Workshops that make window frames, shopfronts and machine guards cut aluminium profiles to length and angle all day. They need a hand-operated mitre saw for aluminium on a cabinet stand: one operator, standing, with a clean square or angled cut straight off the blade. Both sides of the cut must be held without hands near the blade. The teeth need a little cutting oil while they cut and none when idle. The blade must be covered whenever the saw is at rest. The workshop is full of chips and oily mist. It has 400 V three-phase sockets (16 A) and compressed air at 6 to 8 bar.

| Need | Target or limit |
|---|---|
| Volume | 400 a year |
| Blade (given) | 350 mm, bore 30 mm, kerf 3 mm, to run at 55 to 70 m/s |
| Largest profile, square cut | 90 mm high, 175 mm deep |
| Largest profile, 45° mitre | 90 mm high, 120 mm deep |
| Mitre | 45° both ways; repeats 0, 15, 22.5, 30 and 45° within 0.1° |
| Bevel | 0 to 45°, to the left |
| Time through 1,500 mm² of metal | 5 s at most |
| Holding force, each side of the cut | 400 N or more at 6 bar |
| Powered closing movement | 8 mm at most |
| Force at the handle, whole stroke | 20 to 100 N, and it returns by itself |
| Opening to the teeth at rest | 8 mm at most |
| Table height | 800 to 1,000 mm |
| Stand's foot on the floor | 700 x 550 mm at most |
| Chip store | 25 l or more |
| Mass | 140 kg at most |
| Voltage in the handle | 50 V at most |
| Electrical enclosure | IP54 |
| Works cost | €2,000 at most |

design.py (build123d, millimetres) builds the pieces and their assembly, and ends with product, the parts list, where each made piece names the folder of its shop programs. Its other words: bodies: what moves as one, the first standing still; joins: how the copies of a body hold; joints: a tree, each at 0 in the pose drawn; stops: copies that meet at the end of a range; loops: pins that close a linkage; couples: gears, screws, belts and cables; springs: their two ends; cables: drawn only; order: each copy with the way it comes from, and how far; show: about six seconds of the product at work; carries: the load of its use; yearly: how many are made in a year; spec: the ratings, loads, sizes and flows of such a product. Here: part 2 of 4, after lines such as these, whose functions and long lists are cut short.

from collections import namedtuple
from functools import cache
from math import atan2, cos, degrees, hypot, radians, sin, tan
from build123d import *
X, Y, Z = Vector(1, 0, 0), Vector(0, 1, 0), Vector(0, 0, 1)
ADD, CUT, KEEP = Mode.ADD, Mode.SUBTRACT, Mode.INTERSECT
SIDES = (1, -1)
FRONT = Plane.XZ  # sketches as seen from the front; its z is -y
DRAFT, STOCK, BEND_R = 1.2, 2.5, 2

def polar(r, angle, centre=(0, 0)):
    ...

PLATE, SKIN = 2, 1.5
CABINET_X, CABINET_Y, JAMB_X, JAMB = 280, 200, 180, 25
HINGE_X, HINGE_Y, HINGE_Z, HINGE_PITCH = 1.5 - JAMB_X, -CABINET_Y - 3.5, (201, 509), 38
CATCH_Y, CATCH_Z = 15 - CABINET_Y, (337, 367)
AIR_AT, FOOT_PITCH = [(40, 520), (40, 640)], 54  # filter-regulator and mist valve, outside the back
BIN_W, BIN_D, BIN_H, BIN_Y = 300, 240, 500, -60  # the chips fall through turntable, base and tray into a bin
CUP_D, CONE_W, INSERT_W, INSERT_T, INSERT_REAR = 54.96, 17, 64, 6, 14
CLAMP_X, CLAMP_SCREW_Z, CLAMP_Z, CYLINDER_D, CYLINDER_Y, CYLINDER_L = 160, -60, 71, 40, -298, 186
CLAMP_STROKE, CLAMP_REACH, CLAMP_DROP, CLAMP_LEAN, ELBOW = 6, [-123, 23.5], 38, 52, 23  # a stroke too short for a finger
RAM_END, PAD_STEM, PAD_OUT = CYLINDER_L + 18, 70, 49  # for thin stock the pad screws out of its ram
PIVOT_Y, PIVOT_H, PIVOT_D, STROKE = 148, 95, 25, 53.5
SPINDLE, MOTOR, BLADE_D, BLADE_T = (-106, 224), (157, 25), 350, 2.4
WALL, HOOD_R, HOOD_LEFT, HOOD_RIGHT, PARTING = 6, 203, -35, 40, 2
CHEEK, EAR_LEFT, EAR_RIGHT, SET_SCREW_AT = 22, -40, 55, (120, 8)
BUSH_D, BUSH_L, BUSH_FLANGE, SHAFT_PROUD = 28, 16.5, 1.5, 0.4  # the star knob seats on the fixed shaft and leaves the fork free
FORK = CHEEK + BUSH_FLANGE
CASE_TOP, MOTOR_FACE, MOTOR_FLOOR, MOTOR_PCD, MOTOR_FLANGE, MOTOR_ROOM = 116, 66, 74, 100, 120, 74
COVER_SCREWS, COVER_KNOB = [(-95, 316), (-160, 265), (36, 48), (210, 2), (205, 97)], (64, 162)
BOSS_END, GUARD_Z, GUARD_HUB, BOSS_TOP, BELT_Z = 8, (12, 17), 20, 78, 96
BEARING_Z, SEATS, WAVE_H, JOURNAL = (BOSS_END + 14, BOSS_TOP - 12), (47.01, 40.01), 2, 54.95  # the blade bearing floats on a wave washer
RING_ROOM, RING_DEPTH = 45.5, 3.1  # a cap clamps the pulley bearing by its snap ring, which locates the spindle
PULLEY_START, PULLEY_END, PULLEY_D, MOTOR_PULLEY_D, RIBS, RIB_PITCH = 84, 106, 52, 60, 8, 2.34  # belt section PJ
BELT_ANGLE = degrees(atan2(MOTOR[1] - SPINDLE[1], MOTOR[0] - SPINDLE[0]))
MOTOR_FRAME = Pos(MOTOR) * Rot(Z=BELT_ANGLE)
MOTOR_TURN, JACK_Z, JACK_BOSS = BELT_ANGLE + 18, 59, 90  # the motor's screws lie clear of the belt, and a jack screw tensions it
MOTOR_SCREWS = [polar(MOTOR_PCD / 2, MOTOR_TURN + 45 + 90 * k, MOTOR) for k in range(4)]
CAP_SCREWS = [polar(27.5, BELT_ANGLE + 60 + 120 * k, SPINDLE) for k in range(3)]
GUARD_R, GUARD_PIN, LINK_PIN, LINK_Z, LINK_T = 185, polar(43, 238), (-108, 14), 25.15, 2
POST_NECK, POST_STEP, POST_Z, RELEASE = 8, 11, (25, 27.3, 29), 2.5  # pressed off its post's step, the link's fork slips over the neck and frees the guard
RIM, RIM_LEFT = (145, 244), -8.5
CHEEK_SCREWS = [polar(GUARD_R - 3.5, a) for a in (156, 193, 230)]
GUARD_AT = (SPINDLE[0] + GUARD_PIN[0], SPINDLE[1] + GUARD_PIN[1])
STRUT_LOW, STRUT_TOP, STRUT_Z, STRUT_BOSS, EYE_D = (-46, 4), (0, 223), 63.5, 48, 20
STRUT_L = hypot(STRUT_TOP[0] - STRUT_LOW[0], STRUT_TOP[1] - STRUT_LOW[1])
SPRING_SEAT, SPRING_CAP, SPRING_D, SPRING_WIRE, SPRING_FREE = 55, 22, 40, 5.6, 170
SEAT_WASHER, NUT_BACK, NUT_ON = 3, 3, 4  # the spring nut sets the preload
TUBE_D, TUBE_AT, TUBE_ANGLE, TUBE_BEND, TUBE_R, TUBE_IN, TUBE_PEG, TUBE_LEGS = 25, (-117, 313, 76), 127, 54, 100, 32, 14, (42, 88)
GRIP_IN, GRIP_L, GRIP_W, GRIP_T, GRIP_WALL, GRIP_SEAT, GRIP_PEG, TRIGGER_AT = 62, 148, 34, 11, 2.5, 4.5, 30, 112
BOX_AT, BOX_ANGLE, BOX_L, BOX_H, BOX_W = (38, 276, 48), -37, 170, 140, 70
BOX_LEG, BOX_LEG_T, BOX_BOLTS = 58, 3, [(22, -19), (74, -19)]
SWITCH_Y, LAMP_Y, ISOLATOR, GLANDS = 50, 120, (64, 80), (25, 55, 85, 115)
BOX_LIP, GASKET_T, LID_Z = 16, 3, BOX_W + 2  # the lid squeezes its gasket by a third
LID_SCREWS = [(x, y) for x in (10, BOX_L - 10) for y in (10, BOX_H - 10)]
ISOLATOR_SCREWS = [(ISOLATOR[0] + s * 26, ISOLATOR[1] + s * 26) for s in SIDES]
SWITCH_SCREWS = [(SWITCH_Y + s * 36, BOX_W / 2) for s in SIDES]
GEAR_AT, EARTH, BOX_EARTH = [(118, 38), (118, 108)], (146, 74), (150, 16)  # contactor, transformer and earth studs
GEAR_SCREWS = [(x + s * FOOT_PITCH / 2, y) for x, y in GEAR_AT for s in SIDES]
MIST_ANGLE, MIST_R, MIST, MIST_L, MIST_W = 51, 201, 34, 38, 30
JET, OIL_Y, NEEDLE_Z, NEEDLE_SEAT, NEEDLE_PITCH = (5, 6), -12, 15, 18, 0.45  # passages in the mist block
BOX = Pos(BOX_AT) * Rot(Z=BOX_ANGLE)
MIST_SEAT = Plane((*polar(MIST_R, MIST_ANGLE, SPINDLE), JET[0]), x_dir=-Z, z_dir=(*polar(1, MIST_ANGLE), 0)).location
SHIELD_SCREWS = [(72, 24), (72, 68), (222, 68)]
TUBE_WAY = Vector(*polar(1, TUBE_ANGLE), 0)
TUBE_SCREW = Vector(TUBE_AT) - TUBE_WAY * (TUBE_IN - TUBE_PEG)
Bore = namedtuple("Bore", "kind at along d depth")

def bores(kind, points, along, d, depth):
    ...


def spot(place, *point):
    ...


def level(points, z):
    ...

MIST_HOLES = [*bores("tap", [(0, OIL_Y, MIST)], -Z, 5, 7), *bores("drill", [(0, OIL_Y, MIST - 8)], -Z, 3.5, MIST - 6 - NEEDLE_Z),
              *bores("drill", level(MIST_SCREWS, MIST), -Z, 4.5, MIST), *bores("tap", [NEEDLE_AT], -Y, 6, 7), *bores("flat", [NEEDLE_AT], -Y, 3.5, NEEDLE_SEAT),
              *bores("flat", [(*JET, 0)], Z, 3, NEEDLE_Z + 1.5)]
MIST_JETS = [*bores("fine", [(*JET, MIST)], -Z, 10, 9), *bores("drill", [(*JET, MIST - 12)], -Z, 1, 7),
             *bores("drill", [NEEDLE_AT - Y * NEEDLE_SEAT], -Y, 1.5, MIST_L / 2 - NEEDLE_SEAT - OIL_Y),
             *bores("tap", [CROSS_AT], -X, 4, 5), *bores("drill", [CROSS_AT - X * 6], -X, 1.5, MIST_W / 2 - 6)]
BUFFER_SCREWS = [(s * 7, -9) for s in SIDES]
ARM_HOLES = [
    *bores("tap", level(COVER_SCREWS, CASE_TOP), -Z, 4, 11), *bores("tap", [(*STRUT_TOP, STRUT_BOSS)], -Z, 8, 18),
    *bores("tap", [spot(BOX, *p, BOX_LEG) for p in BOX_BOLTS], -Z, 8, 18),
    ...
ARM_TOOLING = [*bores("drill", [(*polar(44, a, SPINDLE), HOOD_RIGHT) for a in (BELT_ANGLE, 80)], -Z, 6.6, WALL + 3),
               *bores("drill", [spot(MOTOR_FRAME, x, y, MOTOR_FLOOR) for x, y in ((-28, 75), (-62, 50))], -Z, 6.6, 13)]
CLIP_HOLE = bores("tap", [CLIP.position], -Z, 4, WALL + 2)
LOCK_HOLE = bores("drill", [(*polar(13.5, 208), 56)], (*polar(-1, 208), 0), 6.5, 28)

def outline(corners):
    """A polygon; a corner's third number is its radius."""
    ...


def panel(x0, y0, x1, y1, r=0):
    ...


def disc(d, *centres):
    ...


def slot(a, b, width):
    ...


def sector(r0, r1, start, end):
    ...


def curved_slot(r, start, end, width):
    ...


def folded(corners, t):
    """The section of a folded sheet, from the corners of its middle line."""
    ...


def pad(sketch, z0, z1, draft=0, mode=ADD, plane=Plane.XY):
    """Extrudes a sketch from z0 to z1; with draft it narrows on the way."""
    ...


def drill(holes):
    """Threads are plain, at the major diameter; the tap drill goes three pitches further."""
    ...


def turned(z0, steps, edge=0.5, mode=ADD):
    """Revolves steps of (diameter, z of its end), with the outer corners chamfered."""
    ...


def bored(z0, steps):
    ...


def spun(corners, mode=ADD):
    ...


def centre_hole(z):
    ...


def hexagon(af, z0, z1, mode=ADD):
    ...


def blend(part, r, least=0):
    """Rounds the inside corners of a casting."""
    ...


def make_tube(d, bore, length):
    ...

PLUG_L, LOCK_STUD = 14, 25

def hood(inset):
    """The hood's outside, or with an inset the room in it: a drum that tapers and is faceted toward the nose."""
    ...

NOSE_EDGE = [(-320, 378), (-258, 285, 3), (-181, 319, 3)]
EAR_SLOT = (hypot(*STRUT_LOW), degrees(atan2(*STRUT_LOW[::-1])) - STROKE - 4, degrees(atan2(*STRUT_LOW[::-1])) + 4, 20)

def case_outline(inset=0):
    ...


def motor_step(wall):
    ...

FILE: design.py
@cache
def cast_arm():
    floor, top, inner_left, bell = HOOD_RIGHT - WALL, CASE_TOP + 2, HOOD_LEFT + WALL, MOTOR_ROOM + WALL + 1
    mouth = [(-58, -10), (-200, -10), (-340, 200), *NOSE_EDGE]
    with BuildPart() as case:
        pad(case_outline(), floor, top, DRAFT)
        pad(disc(20, COVER_SCREWS[2]), floor, top, DRAFT)
        pad(MOTOR_FRAME * outline([(-bell, 0), (-bell, -bell, bell - 1), (10, -bell), (10, 0)]), floor, MOTOR_FLOOR - 2, DRAFT)
        pad(outline([(0, -26), (116, -38), (90, 30), (40, 60)]), floor, HOOD_RIGHT, 3)  # web from the ear to the motor
        for x, y in BOX_BOLTS:
            pad(slot(*[tuple(spot(BOX, x, y - k))[:2] for k in (0, 17)], 19), floor, BOX_AT[2] + BOX_LEG + 2, DRAFT)
        pad(motor_step(0), floor, MOTOR_FACE - 2, 3, CUT)
    with BuildPart() as room:
        pad(case_outline(WALL + 1), top, HOOD_RIGHT, DRAFT)
        pad(outline([(-54, 100), (12, 50), (14, 95), (-52, 145)]), top, HOOD_RIGHT, DRAFT)  # window for the spring
        pad(motor_step(WALL + 1), floor, MOTOR_FLOOR, 3, CUT)
        pad(disc(17, *COVER_SCREWS), floor, top, DRAFT, CUT)
        pad(disc(54, SPINDLE), floor, BOSS_TOP + 2, DRAFT, CUT)
        pad(disc(14, *CAP_SCREWS), floor, BOSS_TOP + 2, DRAFT, CUT)
        pad(Pos(SPINDLE) * sector(15, 50, 180, 265), floor, BOSS_TOP - 4, DRAFT, CUT)  # web from the boss to the wall
        pad(MOTOR_FRAME * panel(-JACK_BOSS, -11, -MOTOR_ROOM, 11, 4), floor, MOTOR_FLOOR - 2, DRAFT, CUT)
        pad(disc(23, STRUT_TOP), floor, STRUT_BOSS + 2, 3, CUT)
        pad(Pos(TUBE_AT[:2]) * Rot(Z=TUBE_ANGLE) * panel(-TUBE_IN - 7, -32, 0, 19, 8), floor, TUBE_AT[2] + 26, DRAFT, CUT)
    with BuildPart() as p:
        add(hood(0))
        add(hood(WALL), mode=CUT)
        for s in SIDES:
            pad(outline([(-284, 321), (-276, 307), (-258, 335), (-268, 341)]), PARTING, s * 15, DRAFT)  # lug for the buffer
        pad(outline([*mouth, (-166, 264), (-138, 204), (-58, 128, 20), (-53, 66)]), HOOD_RIGHT + 1, PARTING, DRAFT, CUT)
        pad(outline([*mouth, (-146, 263), (-58, 150, 30)]), 2 * PARTING - HOOD_RIGHT - 1, PARTING, DRAFT, CUT)
        pad(outline([(-285, 302), (-261, 322, 6), (-205, 302), (-240, 255)]), HOOD_LEFT - 1, -16, 3, CUT)  # clears the work in a compound cut
        pad(disc(106, SPINDLE), HOOD_LEFT - 1, PARTING, 3, CUT)  # way in to the blade screw
        pad(outline([(-70, 10), (32.5, 10), (-11, 68.7), (-70, 110)]), inner_left, floor, mode=CUT)  # the down stop's face
        pad(outline([(-56, 62), (-40, -4, 20), (0, -27, 15), (34, -14, 20), (58, 62)]), inner_left, HOOD_LEFT, 3)
        pad(outline([(-51, 70), (-66, 22, 60), (-63, -14, 16), (0, -27, 15), (34, -14, 20), (66, 20), (58, 70)]), floor, HOOD_RIGHT, 3)
        pad(outline([(-126, 188), (-57, 128, 20), (-51.5, 62), (-44.5, 62), (-50, 131, 25), (-121, 193)]), floor, 44, 3)
        for z0, z1 in ((inner_left, EAR_LEFT - 1.5), (inner_left, 1.5 - FORK), (floor, FORK - 1.5), (floor, EAR_RIGHT + 1.5)):
            pad(disc(48), z0, z1, 2)
        pad(disc(63, SPINDLE), floor, BOSS_END - 2, 2)
        add(case.part)
        add(room.part, mode=CUT)
    return p.part


MOTOR_SLIDE, SPIGOT_H = polar(6, BELT_ANGLE), 3.5  # the motor slides both ways, to fit the belt and to tension it


def along_belt(centre):
    return [(centre[0] + s * MOTOR_SLIDE[0], centre[1] + s * MOTOR_SLIDE[1]) for s in SIDES]


def make_arm():
    with BuildPart() as p:
        add(cast_arm())
        split(bisect_by=Plane.XY.offset(CASE_TOP), keep=Keep.BOTTOM)
        pad(disc(28, *[tuple(spot(BOX, *b))[:2] for b in BOX_BOLTS]), BOX_AT[2] + BOX_LEG, CASE_TOP, mode=CUT)
        pad(disc(56, SPINDLE) + [slot(SPINDLE, c, 16) for c in CAP_SCREWS], BOSS_TOP, BOSS_TOP + 3, mode=CUT)
        pad(disc(28, STRUT_TOP), STRUT_BOSS, STRUT_BOSS + 3, mode=CUT)
        for z0, z1 in ((EAR_LEFT - 3, EAR_LEFT), (-FORK, FORK), (EAR_RIGHT, EAR_RIGHT + 3)):
            pad(disc(52), z0, z1, mode=CUT)
        pad(disc(BUSH_D), EAR_LEFT, EAR_RIGHT, mode=CUT)
        pad(curved_slot(*EAR_SLOT), HOOD_RIGHT - WALL, 46, mode=CUT)
        pad(disc(140, MOTOR), MOTOR_FACE - 3, MOTOR_FACE, mode=CUT)  # IEC 80 B14 flange
        pad(slot(*along_belt(MOTOR), 80.4), MOTOR_FACE, MOTOR_FACE + SPIGOT_H, mode=CUT)
        for centre, width in ((MOTOR, 40), *[(c, 6.6) for c in MOTOR_SCREWS]):
            pad(slot(*along_belt(centre), width), MOTOR_FACE, MOTOR_FLOOR + 1, mode=CUT)
        with BuildPart(mode=Mode.PRIVATE) as seat:  # 6204 and 6203 seats, the guard's journal and its circlip groove
            turned(0, [(80, GUARD_HUB + 0.2)], 0)
            bored(BOSS_END, [(JOURNAL, GUARD_Z[0] - 2.2), (52, GUARD_Z[0] - 0.05), (JOURNAL, GUARD_HUB + 0.2)])
            turned(BOSS_END, [(SEATS[0], BEARING_Z[0] + WAVE_H), (SEATS[1], BOSS_TOP - RING_DEPTH), (RING_ROOM, BOSS_TOP)], 0)
        add(Pos(SPINDLE) * seat.part, mode=CUT)
        pad(panel(-45, -35, 45, 35), 0, 5, mode=CUT, plane=Plane(MIST_SEAT))
        drill(ARM_HOLES + ARM_TOOLING + CLIP_HOLE)
    return p.part


def make_bearing_cap():
    with BuildPart() as p:
        with BuildSketch():
            add([disc(52, SPINDLE), *[slot(SPINDLE, c, 12) for c in CAP_SCREWS]])
            add([disc(34, SPINDLE), disc(4.5, *CAP_SCREWS)], mode=CUT)
        extrude(amount=PLATE)
    return p.part


def make_belt_cover():
    with BuildPart() as p:
        with BuildSketch():
            add([case_outline(1.7), disc(17, COVER_SCREWS[2])])
            add([disc(4.5, *COVER_SCREWS), disc(9, COVER_KNOB)], mode=CUT)
        extrude(amount=SKIN)
    return p.part


def make_shield():
    with BuildPart() as p:
        with BuildSketch():
            add(outline([(62, 13, 2), (132, 13, 2), (132, 53, 4), (232, 53, 2), (232, 80, 2), (62, 80, 2)]))
            add(disc(4.5, *SHIELD_SCREWS), mode=CUT)
        extrude(amount=SKIN)
    return p.part


def make_buffer():
    with BuildPart() as p:
        with BuildSketch():
            add(panel(-14, -16, 14, -1, 2))
            add(disc(4.5, *BUFFER_SCREWS), mode=CUT)
        extrude(amount=4)
    return p.part


PULLEY_RECESS = PULLEY_END - 3  # sinks the spindle's screw well clear of the belt cover
SPINDLE_END, SPINDLE_TIP, SPINDLE_SEATS = -4, PULLEY_RECESS - 1, (20.01, 17.01)
SPINDLE_KEYS = [(6, 20, 2.5, -5.2, 6.8), (5, 17, 3, BOSS_TOP + 3, SPINDLE_TIP)]  # DIN 6885: width, shaft, depth, from, to
SPINDLE_HOLES = [*bores("tap", [(0, 0, SPINDLE_END)], Z, 10, 22), *bores("tap", [(0, 0, SPINDLE_TIP)], -Z, 8, 18), *LOCK_HOLE]


def keyway_ends(width, start, end):
    return (start - width if start < 0 else start + width / 2), (end - width / 2 if start < 0 else end + width)


def make_spindle():  # 6204 and 6203 bearing seats
    with BuildPart() as p:
        turned(SPINDLE_END, [(19.98, BOSS_END), (SPINDLE_SEATS[0], BEARING_Z[0]), (27, BEARING_Z[1] - 3), (23, BEARING_Z[1]), (SPINDLE_SEATS[1], BOSS_TOP), (16.98, SPINDLE_TIP)])
        for width, d, depth, start, end in SPINDLE_KEYS:
            pad(slot(*[(0, z) for z in keyway_ends(width, start, end)], width), d / 2 - depth, d / 2, mode=CUT, plane=Plane.YZ)
        drill(SPINDLE_HOLES)
    return p.part


FLANGE_KEYWAY, SPINDLE_KEYWAY, MOTOR_KEYWAY = (6, 11.8), (5, 10.8), (6, 12.3)  # width, and depth from the axis


def keyway(width, to, z0, z1):
    pad(panel(0, -width / 2, to, width / 2), z0, z1, mode=CUT)


def make_inner_flange():  # spigot for a 30 mm blade bore
    with BuildPart() as p:
        turned(-5, [(29.98, BLADE_T / 2), (80, BOSS_END - 1), (28, BOSS_END)], 0.4)
        bored(-5, [(20, BOSS_END)])
        keyway(*FLANGE_KEYWAY, -5, BOSS_END)
    return p.part


def make_outer_flange():
    with BuildPart() as p:
        turned(0, [(80, 5), (44, 9)])
        bored(0, [(60, 0.5), (30.1, 4.2), (10.5, 9)])
    return p.part


def rib_places():
    return [BELT_Z + RIB_PITCH * (k - (RIBS - 1) / 2) for k in range(RIBS)]


def make_pulley(d, start, inside, key, to):
    with BuildPart() as p:
        turned(start, [(inside[0][0] + 7, start + 1.5), (31, PULLEY_START), (d, PULLEY_END + 1)])
        bored(start, inside)
        for z in rib_places():
            spun([(d / 2, z - 0.98), (d / 2 - 2, z - 0.25), (d / 2 - 2, z + 0.25), (d / 2, z + 0.98)], CUT)
        keyway(key, to, start, PULLEY_END + 1)
    return p.part


def make_spindle_pulley():
    return make_pulley(PULLEY_D, BOSS_TOP, [(17, PULLEY_RECESS), (32, PULLEY_END + 1)], *SPINDLE_KEYWAY)


def make_motor_pulley():
    return make_pulley(MOTOR_PULLEY_D, MOTOR_FACE, [(19, PULLEY_END + 1)], *MOTOR_KEYWAY)


GUARD_SEAT, GUARD_TOOLING = 60, [GUARD_PIN, polar(48, 130)]
GUARD_HOLES = [*bores("drill", level(GUARD_TOOLING, GUARD_Z[1]), -Z, 5.5, 5), *bores("tap", level(CHEEK_SCREWS, RIM_LEFT), Z, 3, 6)]


@cache
def cast_guard():
    with BuildPart() as p:
        pad(outline([(10, 28), polar(230, 118), (-280, 0), (-76, -260), (-76, -137, 25), (-113, -100, 25), (-113, -24, 14), (-40, -24, 5), (-27, -52, 9), (6, -28)]), *GUARD_Z, 3)
        pad(disc(2 * GUARD_R), *GUARD_Z, 3, KEEP)
        pad(disc(70), GUARD_Z[0], GUARD_HUB + 1.5, 3)
        pad(sector(GUARD_R - 7, GUARD_R, *RIM), GUARD_Z[0], RIM_LEFT, DRAFT)
        pad(disc(56), GUARD_HUB + 1.5, GUARD_Z[0], 3, CUT)
        blend(p, 2, 90)
    return p.part


def make_guard():
    with BuildPart() as p:
        add(cast_guard())
        split(bisect_by=Plane.XY.offset(GUARD_HUB), keep=Keep.BOTTOM)
        bored(0, [(GUARD_SEAT, GUARD_HUB)])
        drill(GUARD_HOLES)
    return p.part


def make_guard_cheek():  # covers the teeth on the left
    with BuildPart() as p:
        with BuildSketch():
            add(sector(GUARD_R - 40, GUARD_R, *RIM))
            add(disc(3.4, *CHEEK_SCREWS), mode=CUT)
        extrude(amount=SKIN)
    return p.part


def make_guard_bush():  # its bore closes by 0.06 when it is pressed in
    with BuildPart() as p:
        turned(GUARD_Z[0], [(GUARD_SEAT + 0.09, GUARD_HUB)])
        bored(GUARD_Z[0], [(JOURNAL + 0.15, GUARD_HUB)])
    return p.part


LINK_L, LINK_CRANK = hypot(GUARD_AT[0] - LINK_PIN[0], GUARD_AT[1] - LINK_PIN[1]), (37.1, 21.7)
CRANK_R, CRANK_RELIEF = (33, 45.5), 4.5


def make_link():
    """With the head down, its crank passes round the spindle's boss and over stock 100 high."""
    elbow, knee, end = polar(CRANK_R[0] + 6.5, 15, LINK_CRANK), (LINK_L - 45, 25), (LINK_L, 0)
    crank = sector(*CRANK_R, 210, 375) & disc(2 * CRANK_R[1], (0, CRANK_RELIEF))
    with BuildPart() as p:
        with BuildSketch():
            add([Pos(LINK_CRANK) * crank, slot(elbow, knee, 13), slot(knee, end, 13), disc(20), slot(end, (LINK_L + 4, 0), 19)])
            add([disc(POST_STEP + 0.2, (0, 0), end), slot(end, (LINK_L + 20, 0), POST_NECK + 0.5)], mode=CUT)
        extrude(amount=LINK_T)
    return p.part


POST_HOLE = bores("tap", [(0, 0, GUARD_Z[1])], Z, 5, POST_Z[2] - GUARD_Z[1] + 2)
LINK_SPRING_D, LINK_SPRING_WIRE, LINK_SPRING_L = 11.6, 0.7, POST_Z[0] - 1 - GUARD_Z[1]

def make_link_bush():  # a post for either end of the link
    with BuildPart() as p:
        turned(GUARD_Z[1], [(POST_NECK - 0.05, POST_Z[0]), (POST_STEP, POST_Z[1]), (15, POST_Z[2])], 0.2)
        drill(POST_HOLE)
    return p.part


def make_link_spring():
    return make_tube(LINK_SPRING_D, LINK_SPRING_D - 2 * LINK_SPRING_WIRE, LINK_SPRING_L)


SLEEVE_END = STRUT_Z + EYE_D / 2 + 0.2
EYE_HOLE = bores("ream", [(EYE_D / 2, 0, 0)], -X, 14, EYE_D + 2)


def make_sleeve(start):
    with BuildPart() as p:
        turned(start, [(18, STRUT_Z - EYE_D / 2 - 0.2), (13.94, SLEEVE_END)], 0.3)
        bored(start, [(8.4, SLEEVE_END)])
    return p.part


def make_low_sleeve():
    return make_sleeve(CHEEK - 0.05)

def make_top_sleeve():
    return make_sleeve(STRUT_BOSS)


ROD_COLLAR, ROD_NUT = SPRING_SEAT - PLATE - SEAT_WASHER, SPRING_SEAT + SEAT_WASHER
ROD_THREAD, ROD_END, GUIDE_L = ROD_NUT + 14, 150, 100
ROD_NECK = [(7, 11), (EYE_D, 11), (EYE_D, ROD_COLLAR - 4), (7, ROD_COLLAR - 4)]


def make_spring_rod():
    with BuildPart() as p:
        turned(-10, [(EYE_D, ROD_COLLAR), (10.4, ROD_NUT - 0.3), (7.7, ROD_NUT + 2.7), (10, ROD_THREAD), (7.9, ROD_END)])
        spun(ROD_NECK, CUT)
        centre_hole(ROD_END)
        drill(EYE_HOLE)
    return p.part


GUIDE_HOLE = bores("drill", [(0, 0, GUIDE_L)], -Z, 8, GUIDE_L - 24)
NUT_Z, GUIDE_THREAD = (SPRING_CAP - 7, SPRING_CAP + 16), 45
NUT_HOLE = bores("tap", [(0, 0, NUT_Z[1])], -Z, 16, NUT_Z[1] - NUT_Z[0] + 4)
TOMMY_HOLES = [Bore("drill", Vector(*polar(SPRING_D / 2, a), SPRING_CAP - 3.5), Vector(*polar(-1, a), 0), 3.5, 7) for a in range(0, 360, 60)]


def make_spring_guide():
    with BuildPart() as p:
        turned(-10, [(EYE_D, NUT_Z[0] - NUT_BACK), (13, NUT_Z[0]), (16, GUIDE_THREAD), (13, GUIDE_L)])
        drill(EYE_HOLE + GUIDE_HOLE)
    return p.part


def make_spring_nut():
    with BuildPart() as p:
        turned(NUT_Z[0], [(SPRING_D, SPRING_CAP), (28, NUT_Z[1])])
        drill(NUT_HOLE + TOMMY_HOLES)
    return p.part


def make_spring_housing():
    y, z, top = SPRING_D / 2 + 2.5, SPRING_SEAT - PLATE / 2, SPRING_SEAT + 76
    with BuildPart() as p:
        pad(folded([(-y, top), (-y, z), (y, z), (y, top)], PLATE), -17, 11, plane=Plane.YZ)
        pad(outline([(10, -18), (SPRING_D / 2, -9), (SPRING_D / 2, 9), (10, 18)]), SPRING_SEAT - PLATE, SPRING_SEAT)
        bored(SPRING_SEAT - PLATE, [(10.5, SPRING_SEAT)])
    return p.part


def make_return_spring():
    return make_tube(SPRING_D, SPRING_D - 2 * SPRING_WIRE, STRUT_L - SPRING_CAP - SPRING_SEAT)


TUBE_START = Vector(TUBE_AT) - TUBE_WAY * TUBE_IN
TUBE_KNEE = Vector(TUBE_AT) + TUBE_WAY * (TUBE_LEGS[0] + TUBE_R * tan(radians(TUBE_BEND / 2)))
GRIP_WAY = Vector(*polar(1, TUBE_ANGLE - TUBE_BEND), 0)
TUBE_END = TUBE_KNEE + GRIP_WAY * (TUBE_LEGS[1] + TUBE_R * tan(radians(TUBE_BEND / 2)))
GRIP = Pos(TUBE_END - GRIP_WAY * GRIP_IN) * Rot(Z=TUBE_ANGLE - TUBE_BEND - 90)
GRIP_LOOP = outline([(-10, 4, 3.5), (42, 6, 30), (78, 46, 40), (76, GRIP_L, 14), (36, GRIP_L + 4, 50), (-10, GRIP_L - 6, 3.5)])
GRIP_WINDOWS = outline([(18, 20, 6), (38, 21, 16), (63, 52, 25), (63, 87, 5), (18, 87, 5)]) + panel(18, 96, 63, GRIP_L - 11, 5)
GRIP_SCREWS = [(29, 13), (69, 91.5), (24, GRIP_L - 5.5)]


def make_handle_tube():
    with BuildPart() as p:
        with BuildLine():
            FilletPolyline(TUBE_START, TUBE_KNEE, TUBE_END, radius=TUBE_R)
        with BuildSketch(Plane(TUBE_START, z_dir=TUBE_WAY)):
            Circle(TUBE_D / 2)
            Circle(TUBE_D / 2 - 2, mode=CUT)
        sweep()
        drill(bores("drill", [at + Z * TUBE_D for at in (TUBE_SCREW, spot(GRIP, 0, GRIP_PEG))], -Z, 6, 2 * TUBE_D))
    return p.part


@cache
def grip_body():
    """One half of the grip, before it is cored out."""
    with BuildPart() as p:
        pad(GRIP_LOOP, 0, GRIP_T, 2)
        pad(GRIP_WINDOWS, GRIP_T, 0, 2, CUT)
        fillet(p.edges().group_by(Axis.Z)[-1], 3)
        add(palm(0))
    return p.part


def palm(inset):
    r, collar = GRIP_W / 2 - inset, 23 - inset
    with BuildPart() as p:
        spun([(0, inset - 4), (collar, inset - 2, 5 - inset), (collar, 12 - inset, 5 - inset), (r, 15 - inset), (r + 1.5, GRIP_L / 2), (r, GRIP_L - 4 - inset, 10 - inset), (0, GRIP_L - 2 - inset)])
        split(bisect_by=FRONT)
    return Rot(X=-90) * p.part


def grip_screw_seats():
    with BuildPart() as p:
        pad(disc(7.8, *GRIP_SCREWS), GRIP_T + 1, GRIP_SEAT, 1)
        pad(disc(3.9, *GRIP_SCREWS), GRIP_SEAT, 0, 1)
    return p.part


def make_grip(side):  # a half shell
    with BuildPart() as room:
        pad(offset(GRIP_LOOP, -GRIP_WALL, mode=Mode.PRIVATE), 0, GRIP_T - GRIP_WALL, 2)
        pad(offset(GRIP_WINDOWS, GRIP_WALL, mode=Mode.PRIVATE), GRIP_T, 0, 2, CUT)
        add(palm(GRIP_WALL))
        for y in (GRIP_IN - 12, GRIP_IN + 1, *[TRIGGER_AT + s * k for s in SIDES for k in (6, 13)]):
            pad(panel(-20, y - 1.1, 18, y + 1.1), 18, 0, 0.7, CUT)
        pad(disc(7.4 if side > 0 else 12.6, *GRIP_SCREWS), GRIP_T, 0, 1, CUT)
    with BuildPart() as p:
        add(grip_body())
        add(room.part, mode=CUT)
        drill([Bore("flat", Vector(0, -4, 0), Y, TUBE_D + 0.1, GRIP_IN + 4), Bore("flat", Vector(0, 0, 0), Y, 5.6, TRIGGER_AT)])  # the ribs grip the 6 mm cable
        pad(disc(5.8, (0, GRIP_PEG)), GRIP_W / 2 - 1, TUBE_D / 2 - 3, 1)  # keys it to the tube
        pad(panel(-10.2, TRIGGER_AT - 12.3, 16.2, TRIGGER_AT + 12.3), 0, 7.1, 1, CUT)
        pad(panel(10, TRIGGER_AT - 10.4, 20, TRIGGER_AT + 10.4), 0, 5.3, 1, CUT)
        if side > 0:
            pad(disc(2.8, *GRIP_SCREWS), 0, GRIP_T - 2, 1, CUT)
        else:
            add(grip_screw_seats(), mode=CUT)
            mirror(about=Plane.XY, mode=Mode.REPLACE)
    return p.part


def make_box():  # a channel with lips; its two ends are welded on all round
    near, far, top = SKIN / 2, BOX_L - SKIN / 2, BOX_W - SKIN / 2
    with BuildPart() as p:
        pad(folded([(BOX_LIP, top), (near, top), (near, near), (far, near), (far, top), (BOX_L - BOX_LIP, top)], SKIN), -SKIN, SKIN - BOX_H, plane=FRONT)
        pad(panel(SWITCH_Y - 28, BOX_W / 2 - 18, SWITCH_Y + 28, BOX_W / 2 + 18, 2), 0, SKIN, mode=CUT, plane=Plane.YZ)
        pad(disc(2.8, *SWITCH_SCREWS), 0, SKIN, mode=CUT, plane=Plane.YZ)
        pad(disc(10.2, (LAMP_Y, BOX_W / 2)), 0, SKIN, mode=CUT, plane=Plane.YZ)
        pad(disc(16.3, *[(y, BOX_W / 2) for y in GLANDS]), BOX_L - SKIN, BOX_L, mode=CUT, plane=Plane.YZ)
        pad(disc(2.8, *LID_SCREWS), BOX_W - SKIN, BOX_W, mode=CUT)
        pad(disc(4.5, EARTH, *GEAR_SCREWS), 0, SKIN, mode=CUT)
    return p.part


def make_box_end():
    with BuildPart() as p:
        pad(panel(0, 0, BOX_L, BOX_W, BEND_R + SKIN), 0, SKIN)
    return p.part


def make_lid_gasket():
    with BuildPart() as p:
        with BuildSketch():
            add(panel(0, 0, BOX_L, BOX_H, 2))
            add([panel(BOX_LIP, 8, BOX_L - BOX_LIP, BOX_H - 8, 3), disc(4, *LID_SCREWS)], mode=CUT)
        extrude(amount=GASKET_T)
    return p.part


def make_lid():
    with BuildPart() as p:
        with BuildSketch():
            add(panel(0, 0, BOX_L, BOX_H, 2))
            add([disc(4, *LID_SCREWS), disc(2.8, *ISOLATOR_SCREWS), Pos(ISOLATOR) * panel(-21, -21, 21, 21, 2)], mode=CUT)
        extrude(amount=SKIN)
    return p.part


def make_box_bracket():
    t = BOX_LEG_T
    with BuildPart() as p:
        pad(folded([(-t / 2, 4), (-t / 2, BOX_LEG + t / 2), (-28.5, BOX_LEG + t / 2)], t), 2 * t + 1, 90, plane=Plane.YZ)
        pad(folded([(10, -t / 2), (t / 2, -t / 2), (t / 2, -36)], t), 4, BOX_LEG - t - 1)
        pad(disc(9, *BOX_BOLTS), BOX_LEG, BOX_LEG + t, mode=CUT)
    return p.part


MIST_PLAN = panel(-MIST_W / 2, -MIST_L / 2, MIST_W / 2, MIST_L / 2, 1)


def make_mist_block():
    with BuildPart() as p:
        pad(MIST_PLAN, 0, MIST)
        drill(MIST_HOLES + MIST_JETS)
    return p.part


# Bought parts, modelled to their outer sizes
NUT_AF, NUT_H = {4: 7, 5: 8, 6: 10, 8: 13, 10: 16, 16: 24}, {4: 3.2, 6: 5.2, 8: 6.8, 10: 8.4}
WASHERS = {5: (10, 5.3, 1), 6: (12, 6.4, 1.6), 8: (16, 8.4, 1.6), 10: (20, 10.5, 2)}


@cache
def make_standard(spec):
    kind, size = spec.split()[-2:]
    d, length, *_ = [float(v) for v in size.strip("M").split("x")] + [0]
    if kind == "ISO7089":
        return make_tube(*WASHERS[d])
    with BuildPart() as p:
        if kind in ("ISO4032", "ISO4035"):
            hexagon(NUT_AF[d], 0, NUT_H[d] if kind == "ISO4032" else d / 2)
            bored(0, [(d, d)])
        elif kind == "DIN985":
            hexagon(NUT_AF[d], 0, 3.2)
            turned(3.2, [(NUT_AF[d] - 0.4, 5)])
            bored(0, [(d, 5)])
        elif kind == "GLAND":
            turned(-8, [(d, 5.5), (21, 25)])
            hexagon(19, 0, 3.5)
            bored(-8, [(9, 25)])
        else:
            turned(-length, [(5.5, 4 - length), (d, 0)] if kind == "ISO4028" else [(d, 0)], 0.1 * d)
            top = {"ISO4762": d, "ISO7380": 0.55 * d, "TAPPING": 2.9}.get(kind, 0)
            if kind == "ISO4017":
                hexagon(NUT_AF[d], 0, {6: 4, 8: 5.3, 10: 6.4}[d])
            elif kind == "ISO4762":
                turned(0, [(1.5 * d + 1, d)], 0.08 * d)
            elif kind == "ISO10642":
                spun([(0, 0), (1.12 * d, 0), (0, -1.12 * d)])
            elif top:
                spun([(0, 0), (0.95 * d if d < 6 else 0.875 * d, 0), (0.95 * d if d < 6 else 0.875 * d, 0.15 * top), (0.7 * d, 0.7 * top), (0.4 * d, top), (0, top)])
            if kind != "ISO4017":
                hexagon(0.75 * d if kind == "ISO4762" else 0.55 * d, top, top - 0.4 * d, CUT)
    return p.part


def make_round(z0, steps, hole=None, edge=0.5):
    with BuildPart() as p:
        turned(z0, steps, edge)
        if hole:
            bored(*hole)
    return p.part


def make_grommet(d, wall):
    return make_round(-wall - 3, [(1.12 * d, -wall), (d, 0), (d + 5, 3)], (-wall - 3, [(d - 6, 3)]))


def make_cable_clip():
    with BuildPart() as p:
        pad(panel(-5, -5, 5, 9), 0, 1)
        pad(disc(8, (9, 4.2)), -5, 5, plane=Plane.YZ)
        pad(disc(6, (9, 4.2)), -5, 5, mode=CUT, plane=Plane.YZ)
        bored(0, [(4.5, 1)])
    return p.part


def make_wave_washer():  # its waves run one way across it
    with BuildPart() as p:
        pad(folded([(12 * k, 0.15 + WAVE_H * (k % 2)) for k in range(-2, 3)], 0.5), -24, 24, plane=FRONT)
        add(Pos(Z=-1) * make_tube(46, 40, 5), mode=KEEP)
    return p.part


def make_oil_needle():
    with BuildPart() as p:
        spun([(0, -NEEDLE_SEAT - 1.5), (0.25, -NEEDLE_SEAT - 1.5), (1.25, 3.5 - NEEDLE_SEAT), (1.25, 10), (0, 10)])
        turned(10, [(5, 20), (11, 31)], 0.3)
    return p.part


def make_taper_ring(cone):
    with BuildPart() as p:
        spun([(15, 1), (21, 1), (25, 13), (21, 13), (21, CONE_W), (15, CONE_W)] if cone else [(20.7, 0), (27.5, 0), (27.5, 13), (25.03, 13)])
    return p.part


def make_knob():
    with BuildPart() as p:
        spun([(0, 13), (4, 13), (4, 0), (13, 0), (13, 4, 2), (8, 9, 3), (8, 13, 3), (20, 17, 3), (20, 25, 6), (6, 29, 20), (0, 29)])
    return p.part


def make_star_knob():
    with BuildPart() as p:
        turned(-20, [(8, 0), (20, 8), (50, 22)], 1)
        pad(disc(14, *[polar(28, 45 * k) for k in range(8)]), 8, 22, mode=CUT)
    return p.part


def make_lever(stud):  # its ratchet is left out
    with BuildPart() as p:
        pad(outline([(0, 20), (66, 36, 2), (64, 43, 2), (0, 33)]), -6, 6, plane=FRONT)
        fillet(p.edges().filter_by(FRONT), 1.8)
        turned(-stud, [(10, 0), (16, 6), (20, 34)], 1)
        bored(32, [(9, 34)])
    return p.part


def make_hinge(moving):
    with BuildPart() as p:
        for z0, z1 in [(-9, 9)] if moving else [(-27, -9.2), (9.2, 27)]:
            turned(z0, [(6, z1)], 0)
            pad(panel(0.3, 0, 1.8, 7) if moving else panel(-1.5, 0, 0, 8), z0, z1)
        if moving:
            pad(panel(0.3, 5.5, 18, 9.5), -27, 27)
            pad(disc(4, *[(9, s * HINGE_PITCH / 2) for s in SIDES]), -5.5, -9.5, mode=CUT, plane=FRONT)
            bored(-9, [(3.1, 9)])
        else:
            pad(panel(-1.5, 7.5, 0, 24), -27, 27)
            turned(-27, [(3, 27)], 0)
    return p.part


def make_catch():
    with BuildPart() as p:
        pad(panel(PLATE - CABINET_Y, CATCH_Z[0] + 7, CATCH_Y + 7, CATCH_Z[1] - 7), JAMB_X - 13, JAMB_X, plane=Plane.YZ)
        pad(panel(CATCH_Y - 7, CATCH_Z[0] - 7, CATCH_Y + 7, CATCH_Z[1] + 7), JAMB_X - 2, JAMB_X, plane=Plane.YZ)
        pad(disc(4.5, *[(CATCH_Y, z) for z in CATCH_Z]), JAMB_X - 2, JAMB_X, mode=CUT, plane=Plane.YZ)
    return p.part


def make_selector():
    with BuildPart() as p:
        pad(panel(-17, -24, 17, 24, 3), -SKIN, -45)
        turned(-SKIN, [(22, 9)], 0)
        bored(-10, [(10, 9)])
    return p.part


def make_wing_knob(d, high, stem):
    with BuildPart() as p:
        turned(-stem, [(9.9, 0), (d, high / 2)])
        pad(panel(-4, 1 - d / 2, 4, d / 2 - 1, 2), high / 2, high, 4)
    return p.part


def make_bottle():
    with BuildPart() as p:
        spun([(0, 0), (35, 0, 5), (35, 175, 15), (14, 195), (14, 215), (0, 215)])
    return p.part


def make_elbow(thread, d, high, needle):
    """A push-in elbow for 6 mm hose; with a needle it is a throttle."""
    with BuildPart() as p:
        turned(-6, [(thread, 0), (d, high)])
        drill([Bore("flat", Vector(0, 0, -6), Z, 0.5 * thread, high / 2 + 10)])
        add(Solid.make_cylinder(min(d / 2 - 0.5, 6), ELBOW, Plane((0, 0, high / 2 + 1), z_dir=X)))
        drill([Bore("flat", Vector(ELBOW, 0, high / 2 + 1), -X, 0.4 * thread, ELBOW)])
        if needle:
            hexagon(d - 3, high, high + 4)
            turned(high + 4, [(10, high + 8), (5, high + 10), (10, high + needle)])
    return p.part


def make_motor():  # IEC 80 B14: spigot 80, M6 on a circle of 100
    with BuildPart() as p:
        turned(-200, [(156, -120), (134, 40), (96, MOTOR_FACE - 10), (MOTOR_FLANGE, MOTOR_FACE), (80, MOTOR_FACE + 3)], 1)
        with BuildSketch(Plane.XY.offset(-120)), PolarLocations(71, 28):
            Rectangle(13, 3)
        extrude(amount=150)
        pad(Rot(Z=MOTOR_TURN) * panel(-43, 50, 43, 118, 6), -65, 22)
        bored(20, [(20.1, MOTOR_FACE - 1), (50, MOTOR_FACE + 3)])
        drill(bores("tap", [(x - MOTOR[0], y - MOTOR[1], MOTOR_FACE) for x, y in MOTOR_SCREWS], -Z, 6, 10))
    return p.part


def make_motor_shaft():
    with BuildPart() as p:
        turned(20.1, [(20, MOTOR_FACE), (18.99, PULLEY_END)], 0)
        pad(panel(6, -3, 10, 3), MOTOR_FACE + 8, PULLEY_END - 4, mode=CUT)
        drill(bores("tap", [(0, 0, PULLEY_END)], -Z, 6, 17))
    return p.part


def make_key(width, high, length):
    with BuildPart() as p:
        pad(slot((0, width / 2), (0, length - width / 2), width), 0, high, plane=Plane.YZ)
    return p.part


def make_belt():  # ribs left off
    lean = 90 + degrees((MOTOR_PULLEY_D - PULLEY_D) / 2 / hypot(MOTOR[0] - SPINDLE[0], MOTOR[1] - SPINDLE[1]))
    with BuildPart() as p:
        for extra, mode in ((2.2, ADD), (0.01, CUT)):
            a, b = PULLEY_D / 2 + extra, MOTOR_PULLEY_D / 2 + extra
            with BuildSketch(mode=Mode.PRIVATE) as loop:
                with BuildLine():
                    first = ThreePointArc(*[polar(a, BELT_ANGLE + t, SPINDLE) for t in (lean, 180, -lean)])
                    second = ThreePointArc(*[polar(b, BELT_ANGLE + t, MOTOR) for t in (lean, 0, -lean)])
                    Line(first @ 0, second @ 0)
                    Line(first @ 1, second @ 1)
                make_face()
            pad(loop.sketch, BELT_Z - RIBS * RIB_PITCH / 2, BELT_Z + RIBS * RIB_PITCH / 2, mode=mode)
    return p.part


def make_blade():  # drawn at the thickness of its plate, without the carbide tips that cut 3 wide
    r = BLADE_D / 2
    with BuildPart() as p:
        pad(outline([polar(r - drop, 3 * k + a) for k in range(120) for drop, a in ((7, 0), (1.2, 1.3), (0, 2.6))]), -BLADE_T / 2, BLADE_T / 2)
        bored(-BLADE_T, [(30, BLADE_T)])
    return p.part


def make_circlip():
    with BuildPart() as p:
        pad(sector(26, 31, 10, 350), 0, 2)
    return p.part


def make_trigger_switch(moving):
    with BuildPart() as p:
        if moving:
            pad(outline([(11, -9), (27, -10, 2), (24, 0, 12), (26, 10, 2), (11, 9)]), -5, 5)
        else:
            pad(panel(-10, -12, 16, 12), -7, 7)
            pad(panel(7, -10.1, 16, 10.1), -5.1, 5.1, mode=CUT)
    return p.part


def make_switch():  # its two buttons are one piece with it
    with BuildPart() as p:
        pad(panel(-43, -27, 43, 27, 5), 0, 3)
        pad(panel(-27.5, -17.5, 27.5, 17.5, 2), 0, -36)
        pad(panel(-29, -21, 29, 21, 5), 3, 11, 5)
        for s in SIDES:
            pad(panel(s * 1.5, -13, s * 24, 13, 4), 11, 21 - 2 * s, 10)
        pad(disc(4, (36, 0), (-36, 0)), 0, 3, mode=CUT)
    return p.part


def make_isolator():
    with BuildPart() as p:
        pad(panel(-32, -32, 32, 32, 5), 0, 4)
        pad(panel(-20.5, -20.5, 20.5, 20.5, 2), 0, -36)
        turned(4, [(60, 18)], 1)
        bored(6, [(10, 18)])
        pad(disc(4, (26, 26), (-26, -26)), 0, 4, mode=CUT)
    return p.part


def make_switchgear(width, high):
    with BuildPart() as p:
        pad(panel(-21, -width / 2, 21, width / 2, 2), 0, high)
        pad(panel(-32, -8, 32, 8, 2), 0, 3)
        pad(disc(4.5, *[(s * FOOT_PITCH / 2, 0) for s in SIDES]), 0, 3, mode=CUT)
    return p.part


def make_clamp_pad():
    with BuildPart() as p:
        spun([(0, -PAD_STEM), (5, -PAD_STEM), (5, 0), (12, 0), (12, 3), (CYLINDER_D / 2, 11), (CYLINDER_D / 2, 18, 1), (0, 18)])
    return p.part

def make_regulator():  # bowl below, knob above and gauge in front
    with BuildPart() as p:
        add(make_switchgear(40, 44))
        add(Pos(Z=23) * Rot(X=-90) * make_round(-95, [(12, -80), (34, 0), (30, 55)], edge=2))
        turned(44, [(14, 50), (40, 70)], 1)
    return p.part


def make_v_ring():  # stretched over the turntable's hub; its lip sweeps the base
    with BuildPart() as p:
        spun([(27.2, 3.5), (31.5, -0.8), (33, -0.8), (30, 3.8), (32.2, 4.5), (32.2, 8.2), (27.5, 8.2)])
    return p.part


def make_bin():
    with BuildPart() as p:
        for inset, mode in ((0, ADD), (2, CUT)):
            pad(panel(inset - BIN_W / 2, inset - BIN_D / 2, BIN_W / 2 - inset, BIN_D / 2 - inset, 40 - inset), BIN_H, inset, 2, mode)
    return p.part


GREY, DARK, BRIGHT, ZINC, BLACK, PLASTIC = "#b4b4b4 paint", "#383838 paint", "aluminium", "zinc steel", "blackened steel", "black plastic"
S235, C45, ALLOY, FREE, IRON, A356, AL = "mild steel S235", "steel C45", "alloy steel 42CrMo4", "free-cutting steel 11SMnPb30", "cast iron", "aluminium A356", "aluminium 6061-T6"
HANDS = ("right", "left")
PADS, RAMS, BARREL_BODIES, HOLDERS, LEG_LEVERS, COLLAR_LEVERS = [[f"{s} {body}" for s in HANDS] for body in ("pad", "ram", "cylinder", "holder", "leg lever", "collar lever")]

# name: copies, body, material, finish
MADE = {
    "Plinth": (1, "frame", S235, GREY), "Right side": (1, "frame", S235, GREY), "Left side": (1, "frame", S235, GREY), "Back": (1, "frame", S235, GREY),
    "Rail": (1, "frame", S235, GREY), "Tray": (1, "frame", S235, GREY), "Door": (1, "door", S235, DARK),
    "Bottle strip": (1, "frame", S235, GREY), "Bottle ring": (2, "frame", S235, GREY),
    "Base": (1, "frame", IRON, GREY), "Turntable": (1, "table", A356, BRIGHT), "Table shaft": (1, "table", C45, "steel"), "Retainer": (1, "table", FREE, ZINC),
    "Kerf insert": (1, "table", AL, BRIGHT), "Mitre scale": (1, "table", "aluminium 5052-H32", BRIGHT), "Pointer": (1, "frame", S235, BLACK),
    "Lock block": (1, "frame", AL, BRIGHT), "Lock plug": (1, "frame", "brass C360", "brass"),
    "Index pin": (1, "index", ALLOY, BLACK), "Index housing": (1, "frame", FREE, ZINC), "Index spring": (1, "frame", "spring steel", "steel"),
    "Fence carrier": (1, "frame", IRON, DARK), "Right fence": (1, "frame", AL, BRIGHT), "Left fence": (1, "frame", AL, BRIGHT),
    "Right holder": (1, HOLDERS[0], A356, GREY), "Left holder": (1, HOLDERS[1], A356, GREY),
    "Lower bracket": (1, "table", IRON, DARK), "Upper bracket": (1, "tilt", IRON, DARK), "Lower cover": (2, "tilt", S235, ZINC), "Pivot shaft": (1, "tilt", C45, BLACK),
    "Arm": (1, "arm", A356, GREY), "Belt cover": (1, "arm", S235, GREY), "Belt shield": (1, "arm", S235, DARK), "Nose buffer": (1, "arm", "rubber", "black rubber"),
    "Spindle": (1, "spindle", C45, "steel"), "Inner flange": (1, "spindle", C45, "steel"), "Outer flange": (1, "spindle", C45, "steel"),
    "Spindle pulley": (1, "spindle", FREE, BLACK), "Motor pulley": (1, "rotor", FREE, BLACK),
    "Guard": (1, "guard", A356, DARK), "Guard link": (1, "link", S235, ZINC), "Link bush": (2, ("guard", "tilt"), "brass C360", "brass"),
    "Low sleeve": (1, "tilt", ALLOY, BLACK), "Top sleeve": (1, "arm", ALLOY, BLACK), "Spring rod": (1, "rod", C45, ZINC), "Spring guide": (1, "guide", FREE, ZINC),
    "Spring housing": (1, "rod", S235, ZINC), "Return spring": (1, "guide", "spring steel", "steel"),
    "Handle tube": (1, "arm", S235, "#d4d4d4 paint"), "Right grip": (1, "arm", "PA6-GF30", PLASTIC), "Left grip": (1, "arm", "PA6-GF30", PLASTIC),
    "Control box": (1, "arm", S235, GREY), "Box lid": (1, "arm", S235, GREY), "Box bracket": (1, "arm", S235, GREY), "Mist block": (1, "arm", AL, "black anodised aluminium"),
    "Guard cheek": (1, "guard", S235, DARK), "Guard bush": (1, "guard", "phosphor bronze", "bronze"), "Bevel fence": (1, "frame", AL, BRIGHT),
    "Bevel pointer": (1, "tilt", S235, BLACK), "Bearing cap": (1, "arm", S235, ZINC), "Link spring": (1, "tilt", "spring steel", "steel"), "Spring nut": (1, "preload", FREE, ZINC),
    "Box end": (2, "arm", S235, GREY), "Lid gasket": (1, "arm", "foam", "black rubber")}
# name: copies, body, standard
STANDARD = {
    "Plinth bolt": (2, "frame", "ISO4017 M8x12"), "Plinth washer": (2, "frame", "ISO7089 M8"), "Plinth nut": (2, "frame", "ISO4032 M8"),
    "Door screw": (4, "door", "ISO7380 M4x6"), "Catch screw": (2, "frame", "ISO7380 M4x8"), "Catch nut": (2, "frame", "ISO4032 M4"),
    "Knob screw": (2, ("door", "arm"), "ISO7380 M8x12"), "Strip screw": (2, "frame", "ISO7380 M4x6"),
    "Base screw": (4, "frame", "ISO4762 M8x20"), "Base washer": (4, "frame", "ISO7089 M8"), "Mitre stop": (2, "frame", "ISO4762 M8x12"),
    "Centre screw": (1, "table", "ISO4762 M10x25"), "Retainer screw": (1, "table", "ISO10642 M10x25"), "Insert screw": (4, "table", "ISO10642 M5x16"),
    "Scale screw": (2, "table", "ISO7380 M3x6"), "Pointer screw": (3, ("frame", "frame", "tilt"), "ISO7380 M4x8"), "Block screw": (2, "frame", "ISO4762 M5x20"),
    "Carrier screw": (4, "frame", "ISO4762 M8x40"), "Fence screw": (4, "frame", "ISO7380 M6x16"), "Lever washer": (4, ("frame", "frame", *HOLDERS), "ISO7089 M10"),
    "Bracket screw": (4, "table", "ISO4762 M6x20"), "Bevel bolt": (1, "bevel lock", "ISO4017 M10x35"), "Bevel washer": (1, "tilt", "ISO7089 M10"),
    "Down stop": (1, "tilt", "ISO4017 M8x30"), "Up stop": (1, "tilt", "ISO4017 M8x50"), "Stop nut": (2, "tilt", "ISO4032 M8"),
    "Square stop": (1, "table", "ISO4017 M6x35"), "Bevel stop": (1, "table", "ISO7380 M6x20"), "Bevel nut": (2, "table", "ISO4032 M6"),
    "Tongue screw": (2, "tilt", "ISO4762 M5x40"), "Cheek screw": (3, "guard", "ISO7380 M3x6"),
    "Guard screw": (1, "guard", "ISO7380 M5x16"), "Link screw": (1, "tilt", "ISO7380 M5x12"), "Cap screw": (3, "arm", "ISO7380 M4x10"),
    "Low strut screw": (1, "tilt", "ISO4762 M8x70"), "Top strut screw": (1, "arm", "ISO4762 M8x40"), "Strut washer": (2, ("tilt", "arm"), "ISO7089 M8"), "Rod nut": (1, "rod", "ISO4032 M10"),
    "Set screw": (1, "tilt", "ISO4026 M8x12"), "Mist plug": (1, "arm", "ISO4026 M4x4"), "Grip screw": (3, "arm", "TAPPING 3.5x13"), "Clip screw": (1, "arm", "ISO7380 M4x6"),
    "Blade washer": (1, "spindle", "ISO7089 M10"), "Spindle screw": (1, "spindle", "ISO4017 M8x16"), "Rotor screw": (1, "rotor", "ISO4017 M6x16"),
    "Motor screw": (4, "arm", "ISO4762 M6x18"), "Motor washer": (4, "arm", "ISO7089 M6"), "Jack screw": (1, "arm", "ISO4017 M8x40"), "Jack nut": (1, "arm", "ISO4035 M8"),
    "Cover screw": (5, "arm", "ISO7380 M4x10"), "Shield screw": (3, "arm", "ISO7380 M4x8"), "Buffer screw": (2, "arm", "ISO7380 M4x10"), "Mist screw": (2, "arm", "ISO4762 M4x40"),
    "Box bolt": (2, "arm", "ISO4017 M8x20"), "Box washer": (2, "arm", "ISO7089 M8"), "Tapping screw": (8, "arm", "TAPPING 3.5x9.5"), "Gear screw": (4, "arm", "ISO7380 M4x12"),
    "Earth screw": (1, "arm", "ISO7380 M4x10"), "Earth nut": (4, ("frame", "arm", "arm", "arm"), "ISO4032 M4"), "Lamp nut": (1, "arm", "ISO4035 M10x0.75"),
    "Gland": (4, "arm", "GLAND M16"), "Gland nut": (4, "arm", "ISO4035 M16x1.5"), "Air screw": (4, "frame", "ISO7380 M4x10"), "Air nut": (4, "frame", "ISO4032 M4")}


def thread(male, d, pitch, z0, z1, x=0, y=0):
    return {"male": male, "d": d, "pitch": pitch, "from": [x, y, z0], "to": [x, y, z1]}


HINGE, SELECTOR_VALVE = "weld-on cabinet hinge 54 mm, one leaf tapped M4", "3/2 rotary selector valve, 22 mm panel mount, double banjo on its outlet"
CYLINDER, NEEDLE_VALVE = f"single-acting air clamp cylinder, bore 32, stroke {CLAMP_STROKE}, non-turning ram tapped M10", "screw-in needle valve M6 with gland seal"
TAPER, MOTOR_UNIT = "taper roller bearing 32006", "three-phase motor IEC 80 B14, 400 V 1.5 kW 2850 rpm, with thermal switch"
BLADE_BEARING, PULLEY_BEARING, RACE = "sealed ball bearing 6204-2RS", "sealed ball bearing with snap ring 6203-2RS NR", "bearing steel 100Cr6"
TRIGGER, ISOLATOR_UNIT = "trigger switch 380 V 10 A", "rotary isolator switch, 3 poles, 400 V 20 A, IP65"
# name: copies, body, what is ordered, material, finish, grams, threads
UNITS = {
    "Hinge leaf": (2, "frame", HINGE, S235, GREY, 20), "Door catch": (1, "frame", "magnetic door catch, 40 N", "ABS", PLASTIC, 15),
    "Door leaf": (2, "door", HINGE, S235, GREY, 35, *[thread(False, 4, 0.7, 0, 0) | {"from": [9, 5.5, s * HINGE_PITCH / 2], "to": [9, 9.5, s * HINGE_PITCH / 2]} for s in SIDES]),
    "Knob": (3, ("door", "index", "arm"), "mushroom knob 40 mm M8", "bakelite", PLASTIC, 25, thread(False, 8, 1.25, 0, 13)),
    "Selector valve": (1, "frame", SELECTOR_VALVE, AL, BRIGHT, 150, thread(True, 22, 1, -SKIN, 9)), "Selector knob": (1, "selector", SELECTOR_VALVE, "ABS", PLASTIC, 8),
    "Bezel": (1, "frame", "bezel nut M22x1", AL, "chrome", 8, thread(False, 22, 1, 0, 8)), "Grommet": (2, "frame", "rubber grommet 20 mm", "rubber", "black rubber", 3),
    "Air inlet": (1, "frame", "push-in bulkhead union M14x1 with non-return valve, 6 mm hose", "brass C360", "nickel", 20, thread(True, 14, 1, -14, 0)),
    "Inlet nut": (1, "frame", "bulkhead nut M14x1", "brass C360", "nickel", 5, thread(False, 14, 1, 0, 4)),
    "Regulator": (1, "frame", "air filter-regulator G1/4, 0.5 to 8 bar, with gauge, bracket and outlet tee", AL, BRIGHT, 300),
    "Mist valve": (1, "frame", "2/2 solenoid air valve, normally shut, 24 V AC 2 W, IP65, 6 mm hose", "PA6-GF30 V0", PLASTIC, 90),
    "Chip bin": (1, "frame", f"open bin 30 l, {BIN_W}x{BIN_D}x{BIN_H}", "PP", "#505050 plastic", 900),
    "V-ring": (1, "table", "V-ring seal VA-55", "rubber NBR", "black rubber", 4), "Shim": (1, "table", "laminated shim 11x28x0.5", "brass C260", "brass", 2),
    "Pivot bush": (2, "arm", f"PTFE-lined flanged bush {PIVOT_D}x{BUSH_D}x{BUSH_L}", "phosphor bronze", "bronze", 20), "Seat washer": (2, "rod", "washer 10.5x28x3", S235, ZINC, 12),
    "Link spacer": (1, "guard", "spacer ring 8.2x13x8", "acetal (POM)", PLASTIC, 1), "Release bush": (1, "release", "flanged plain bush 8x10x5.5", "acetal (POM)", PLASTIC, 0.4),
    "Oil bottle": (1, "frame", "oil bottle 0.7 l with vented cap, dip tube and foot valve", "HDPE", "white plastic", 70),
    "Rubber pad": (4, "frame", "NBR washer 12x30x4", "rubber NBR", "black rubber", 3), "Pad spacer": (4, "frame", "spacer ring 8.4x12x3", S235, ZINC, 1.4),
    "Bearing cup": (2, "frame", TAPER, RACE, "steel", 60), "Bearing cone": (2, "table", TAPER, RACE, "steel", 110),
    "Blade bearing outer": (1, "arm", BLADE_BEARING, RACE, "steel", 75), "Blade bearing inner": (1, "spindle", BLADE_BEARING, RACE, "steel", 35),
    "Pulley bearing outer": (1, "arm", PULLEY_BEARING, RACE, "steel", 45), "Pulley bearing inner": (1, "spindle", PULLEY_BEARING, RACE, "steel", 20),
    "Roll pin": (1, "index", "spring pin ISO 8752 3x26", "spring steel", BLACK, 1),
    "Lock lever": (1, "lock", f"adjustable clamping lever M10x{LOCK_STUD}", "zinc", "black paint", 80, thread(True, 10, 1.5, 0, -LOCK_STUD)),
    "Leg lever": (2, LEG_LEVERS, "adjustable clamping lever M10x45", "zinc", "black paint", 95, thread(True, 10, 1.5, 0, -45)),
    "Collar lever": (2, COLLAR_LEVERS, "adjustable clamping lever M10x35", "zinc", "black paint", 90, thread(True, 10, 1.5, 0, -35)),
    "Cylinder": (2, BARREL_BODIES, CYLINDER, AL, BRIGHT, 400, thread(False, 10, 1, 0, 8)), "Ram": (2, RAMS, CYLINDER, AL, BRIGHT, 60, thread(False, 10, 1.5, RAM_END, RAM_END - PAD_STEM - 3)),
    "Clamp pad": (2, PADS, f"thrust pad 40 mm on an M10x{PAD_STEM} stem with locking patch", AL, BRIGHT, 85, thread(True, 10, 1.5, 0, -PAD_STEM)),
    "Throttle": (3, (*BARREL_BODIES, "arm"), "throttle elbow M10x1, 6 mm hose", "brass C360", PLASTIC, 25, thread(True, 10, 1, 0, -6)),
    "Oil elbow": (1, "arm", "push-in elbow M5, 4 mm hose", "brass C360", PLASTIC, 6, thread(True, 5, 0.8, 0, -6)),
    "Oil valve": (1, "arm", NEEDLE_VALVE, "brass C360", "nickel", 6, thread(True, 6, 1, 0, -5), thread(False, 2.5, NEEDLE_PITCH, 3, 8)),
    "Oil needle": (1, "needle", NEEDLE_VALVE, "brass C360", "nickel", 10, thread(True, 2.5, NEEDLE_PITCH, 10, 0)),
    "Tilt screw": (1, "tilt", "shoulder screw ISO 7379 12x20 M10 with locking patch", ALLOY, BLACK, 40, thread(True, 10, 1.5, 0, -16)),
    "Tube screw": (1, "arm", "dog-point set screw ISO4028 M8x16", ALLOY, BLACK, 4, thread(True, 8, 1.25, 0, -12)),
    "Lock nut": (2, "tilt", "nylon-insert nut DIN985 M5", S235, ZINC, 1.4, thread(False, 5, 0.8, 0, 5)),
    "Gear nut": (4, "arm", "nylon-insert nut DIN985 M4", S235, ZINC, 1, thread(False, 4, 0.7, 0, 5)),
    "Earth stud": (3, ("frame", "arm", "arm"), "weld stud ISO 13918 M4x10", S235, "copper", 1, thread(True, 4, 0.7, 0.8, 10)),
    "Cable grommet": (1, "arm", "rubber grommet 12 mm for a 6 mm wall", "rubber", "black rubber", 1), "Cable clip": (1, "arm", "P-clip for 6 mm cable", "PA6", PLASTIC, 1),
    "Star knob": (1, "tilt", "star knob 50 mm M8x20", "PA6", PLASTIC, 40, thread(True, 8, 1.25, 0, -20)),
    "Wide washer": (2, ("tilt", "spindle"), "washer 8.4x30x3", S235, ZINC, 15), "Rotor washer": (1, "rotor", "washer 6.4x25x2", S235, ZINC, 7),
    "Motor": (1, "arm", MOTOR_UNIT, A356, DARK, 12500, *[thread(False, 6, 1, MOTOR_FACE, MOTOR_FACE - 10, x - MOTOR[0], y - MOTOR[1]) for x, y in MOTOR_SCREWS]),
    "Motor shaft": (1, "rotor", MOTOR_UNIT, C45, "steel", 200, thread(False, 6, 1, PULLEY_END, PULLEY_END - 17)),
    "Motor key": (1, "rotor", "key DIN 6885 6x6x28", C45, "steel", 7), "Pulley key": (1, "spindle", "key DIN 6885 5x5x20", C45, "steel", 4), "Flange key": (1, "spindle", "low key DIN 6885 6x4x12", C45, "steel", 2),
    "Belt": (1, "arm", "ribbed belt 8PJ838", "rubber", "black rubber", 60), "Blade": (1, "spindle", "carbide saw blade 350x30x3, 120 teeth", "tool steel O1", "steel", 1800),
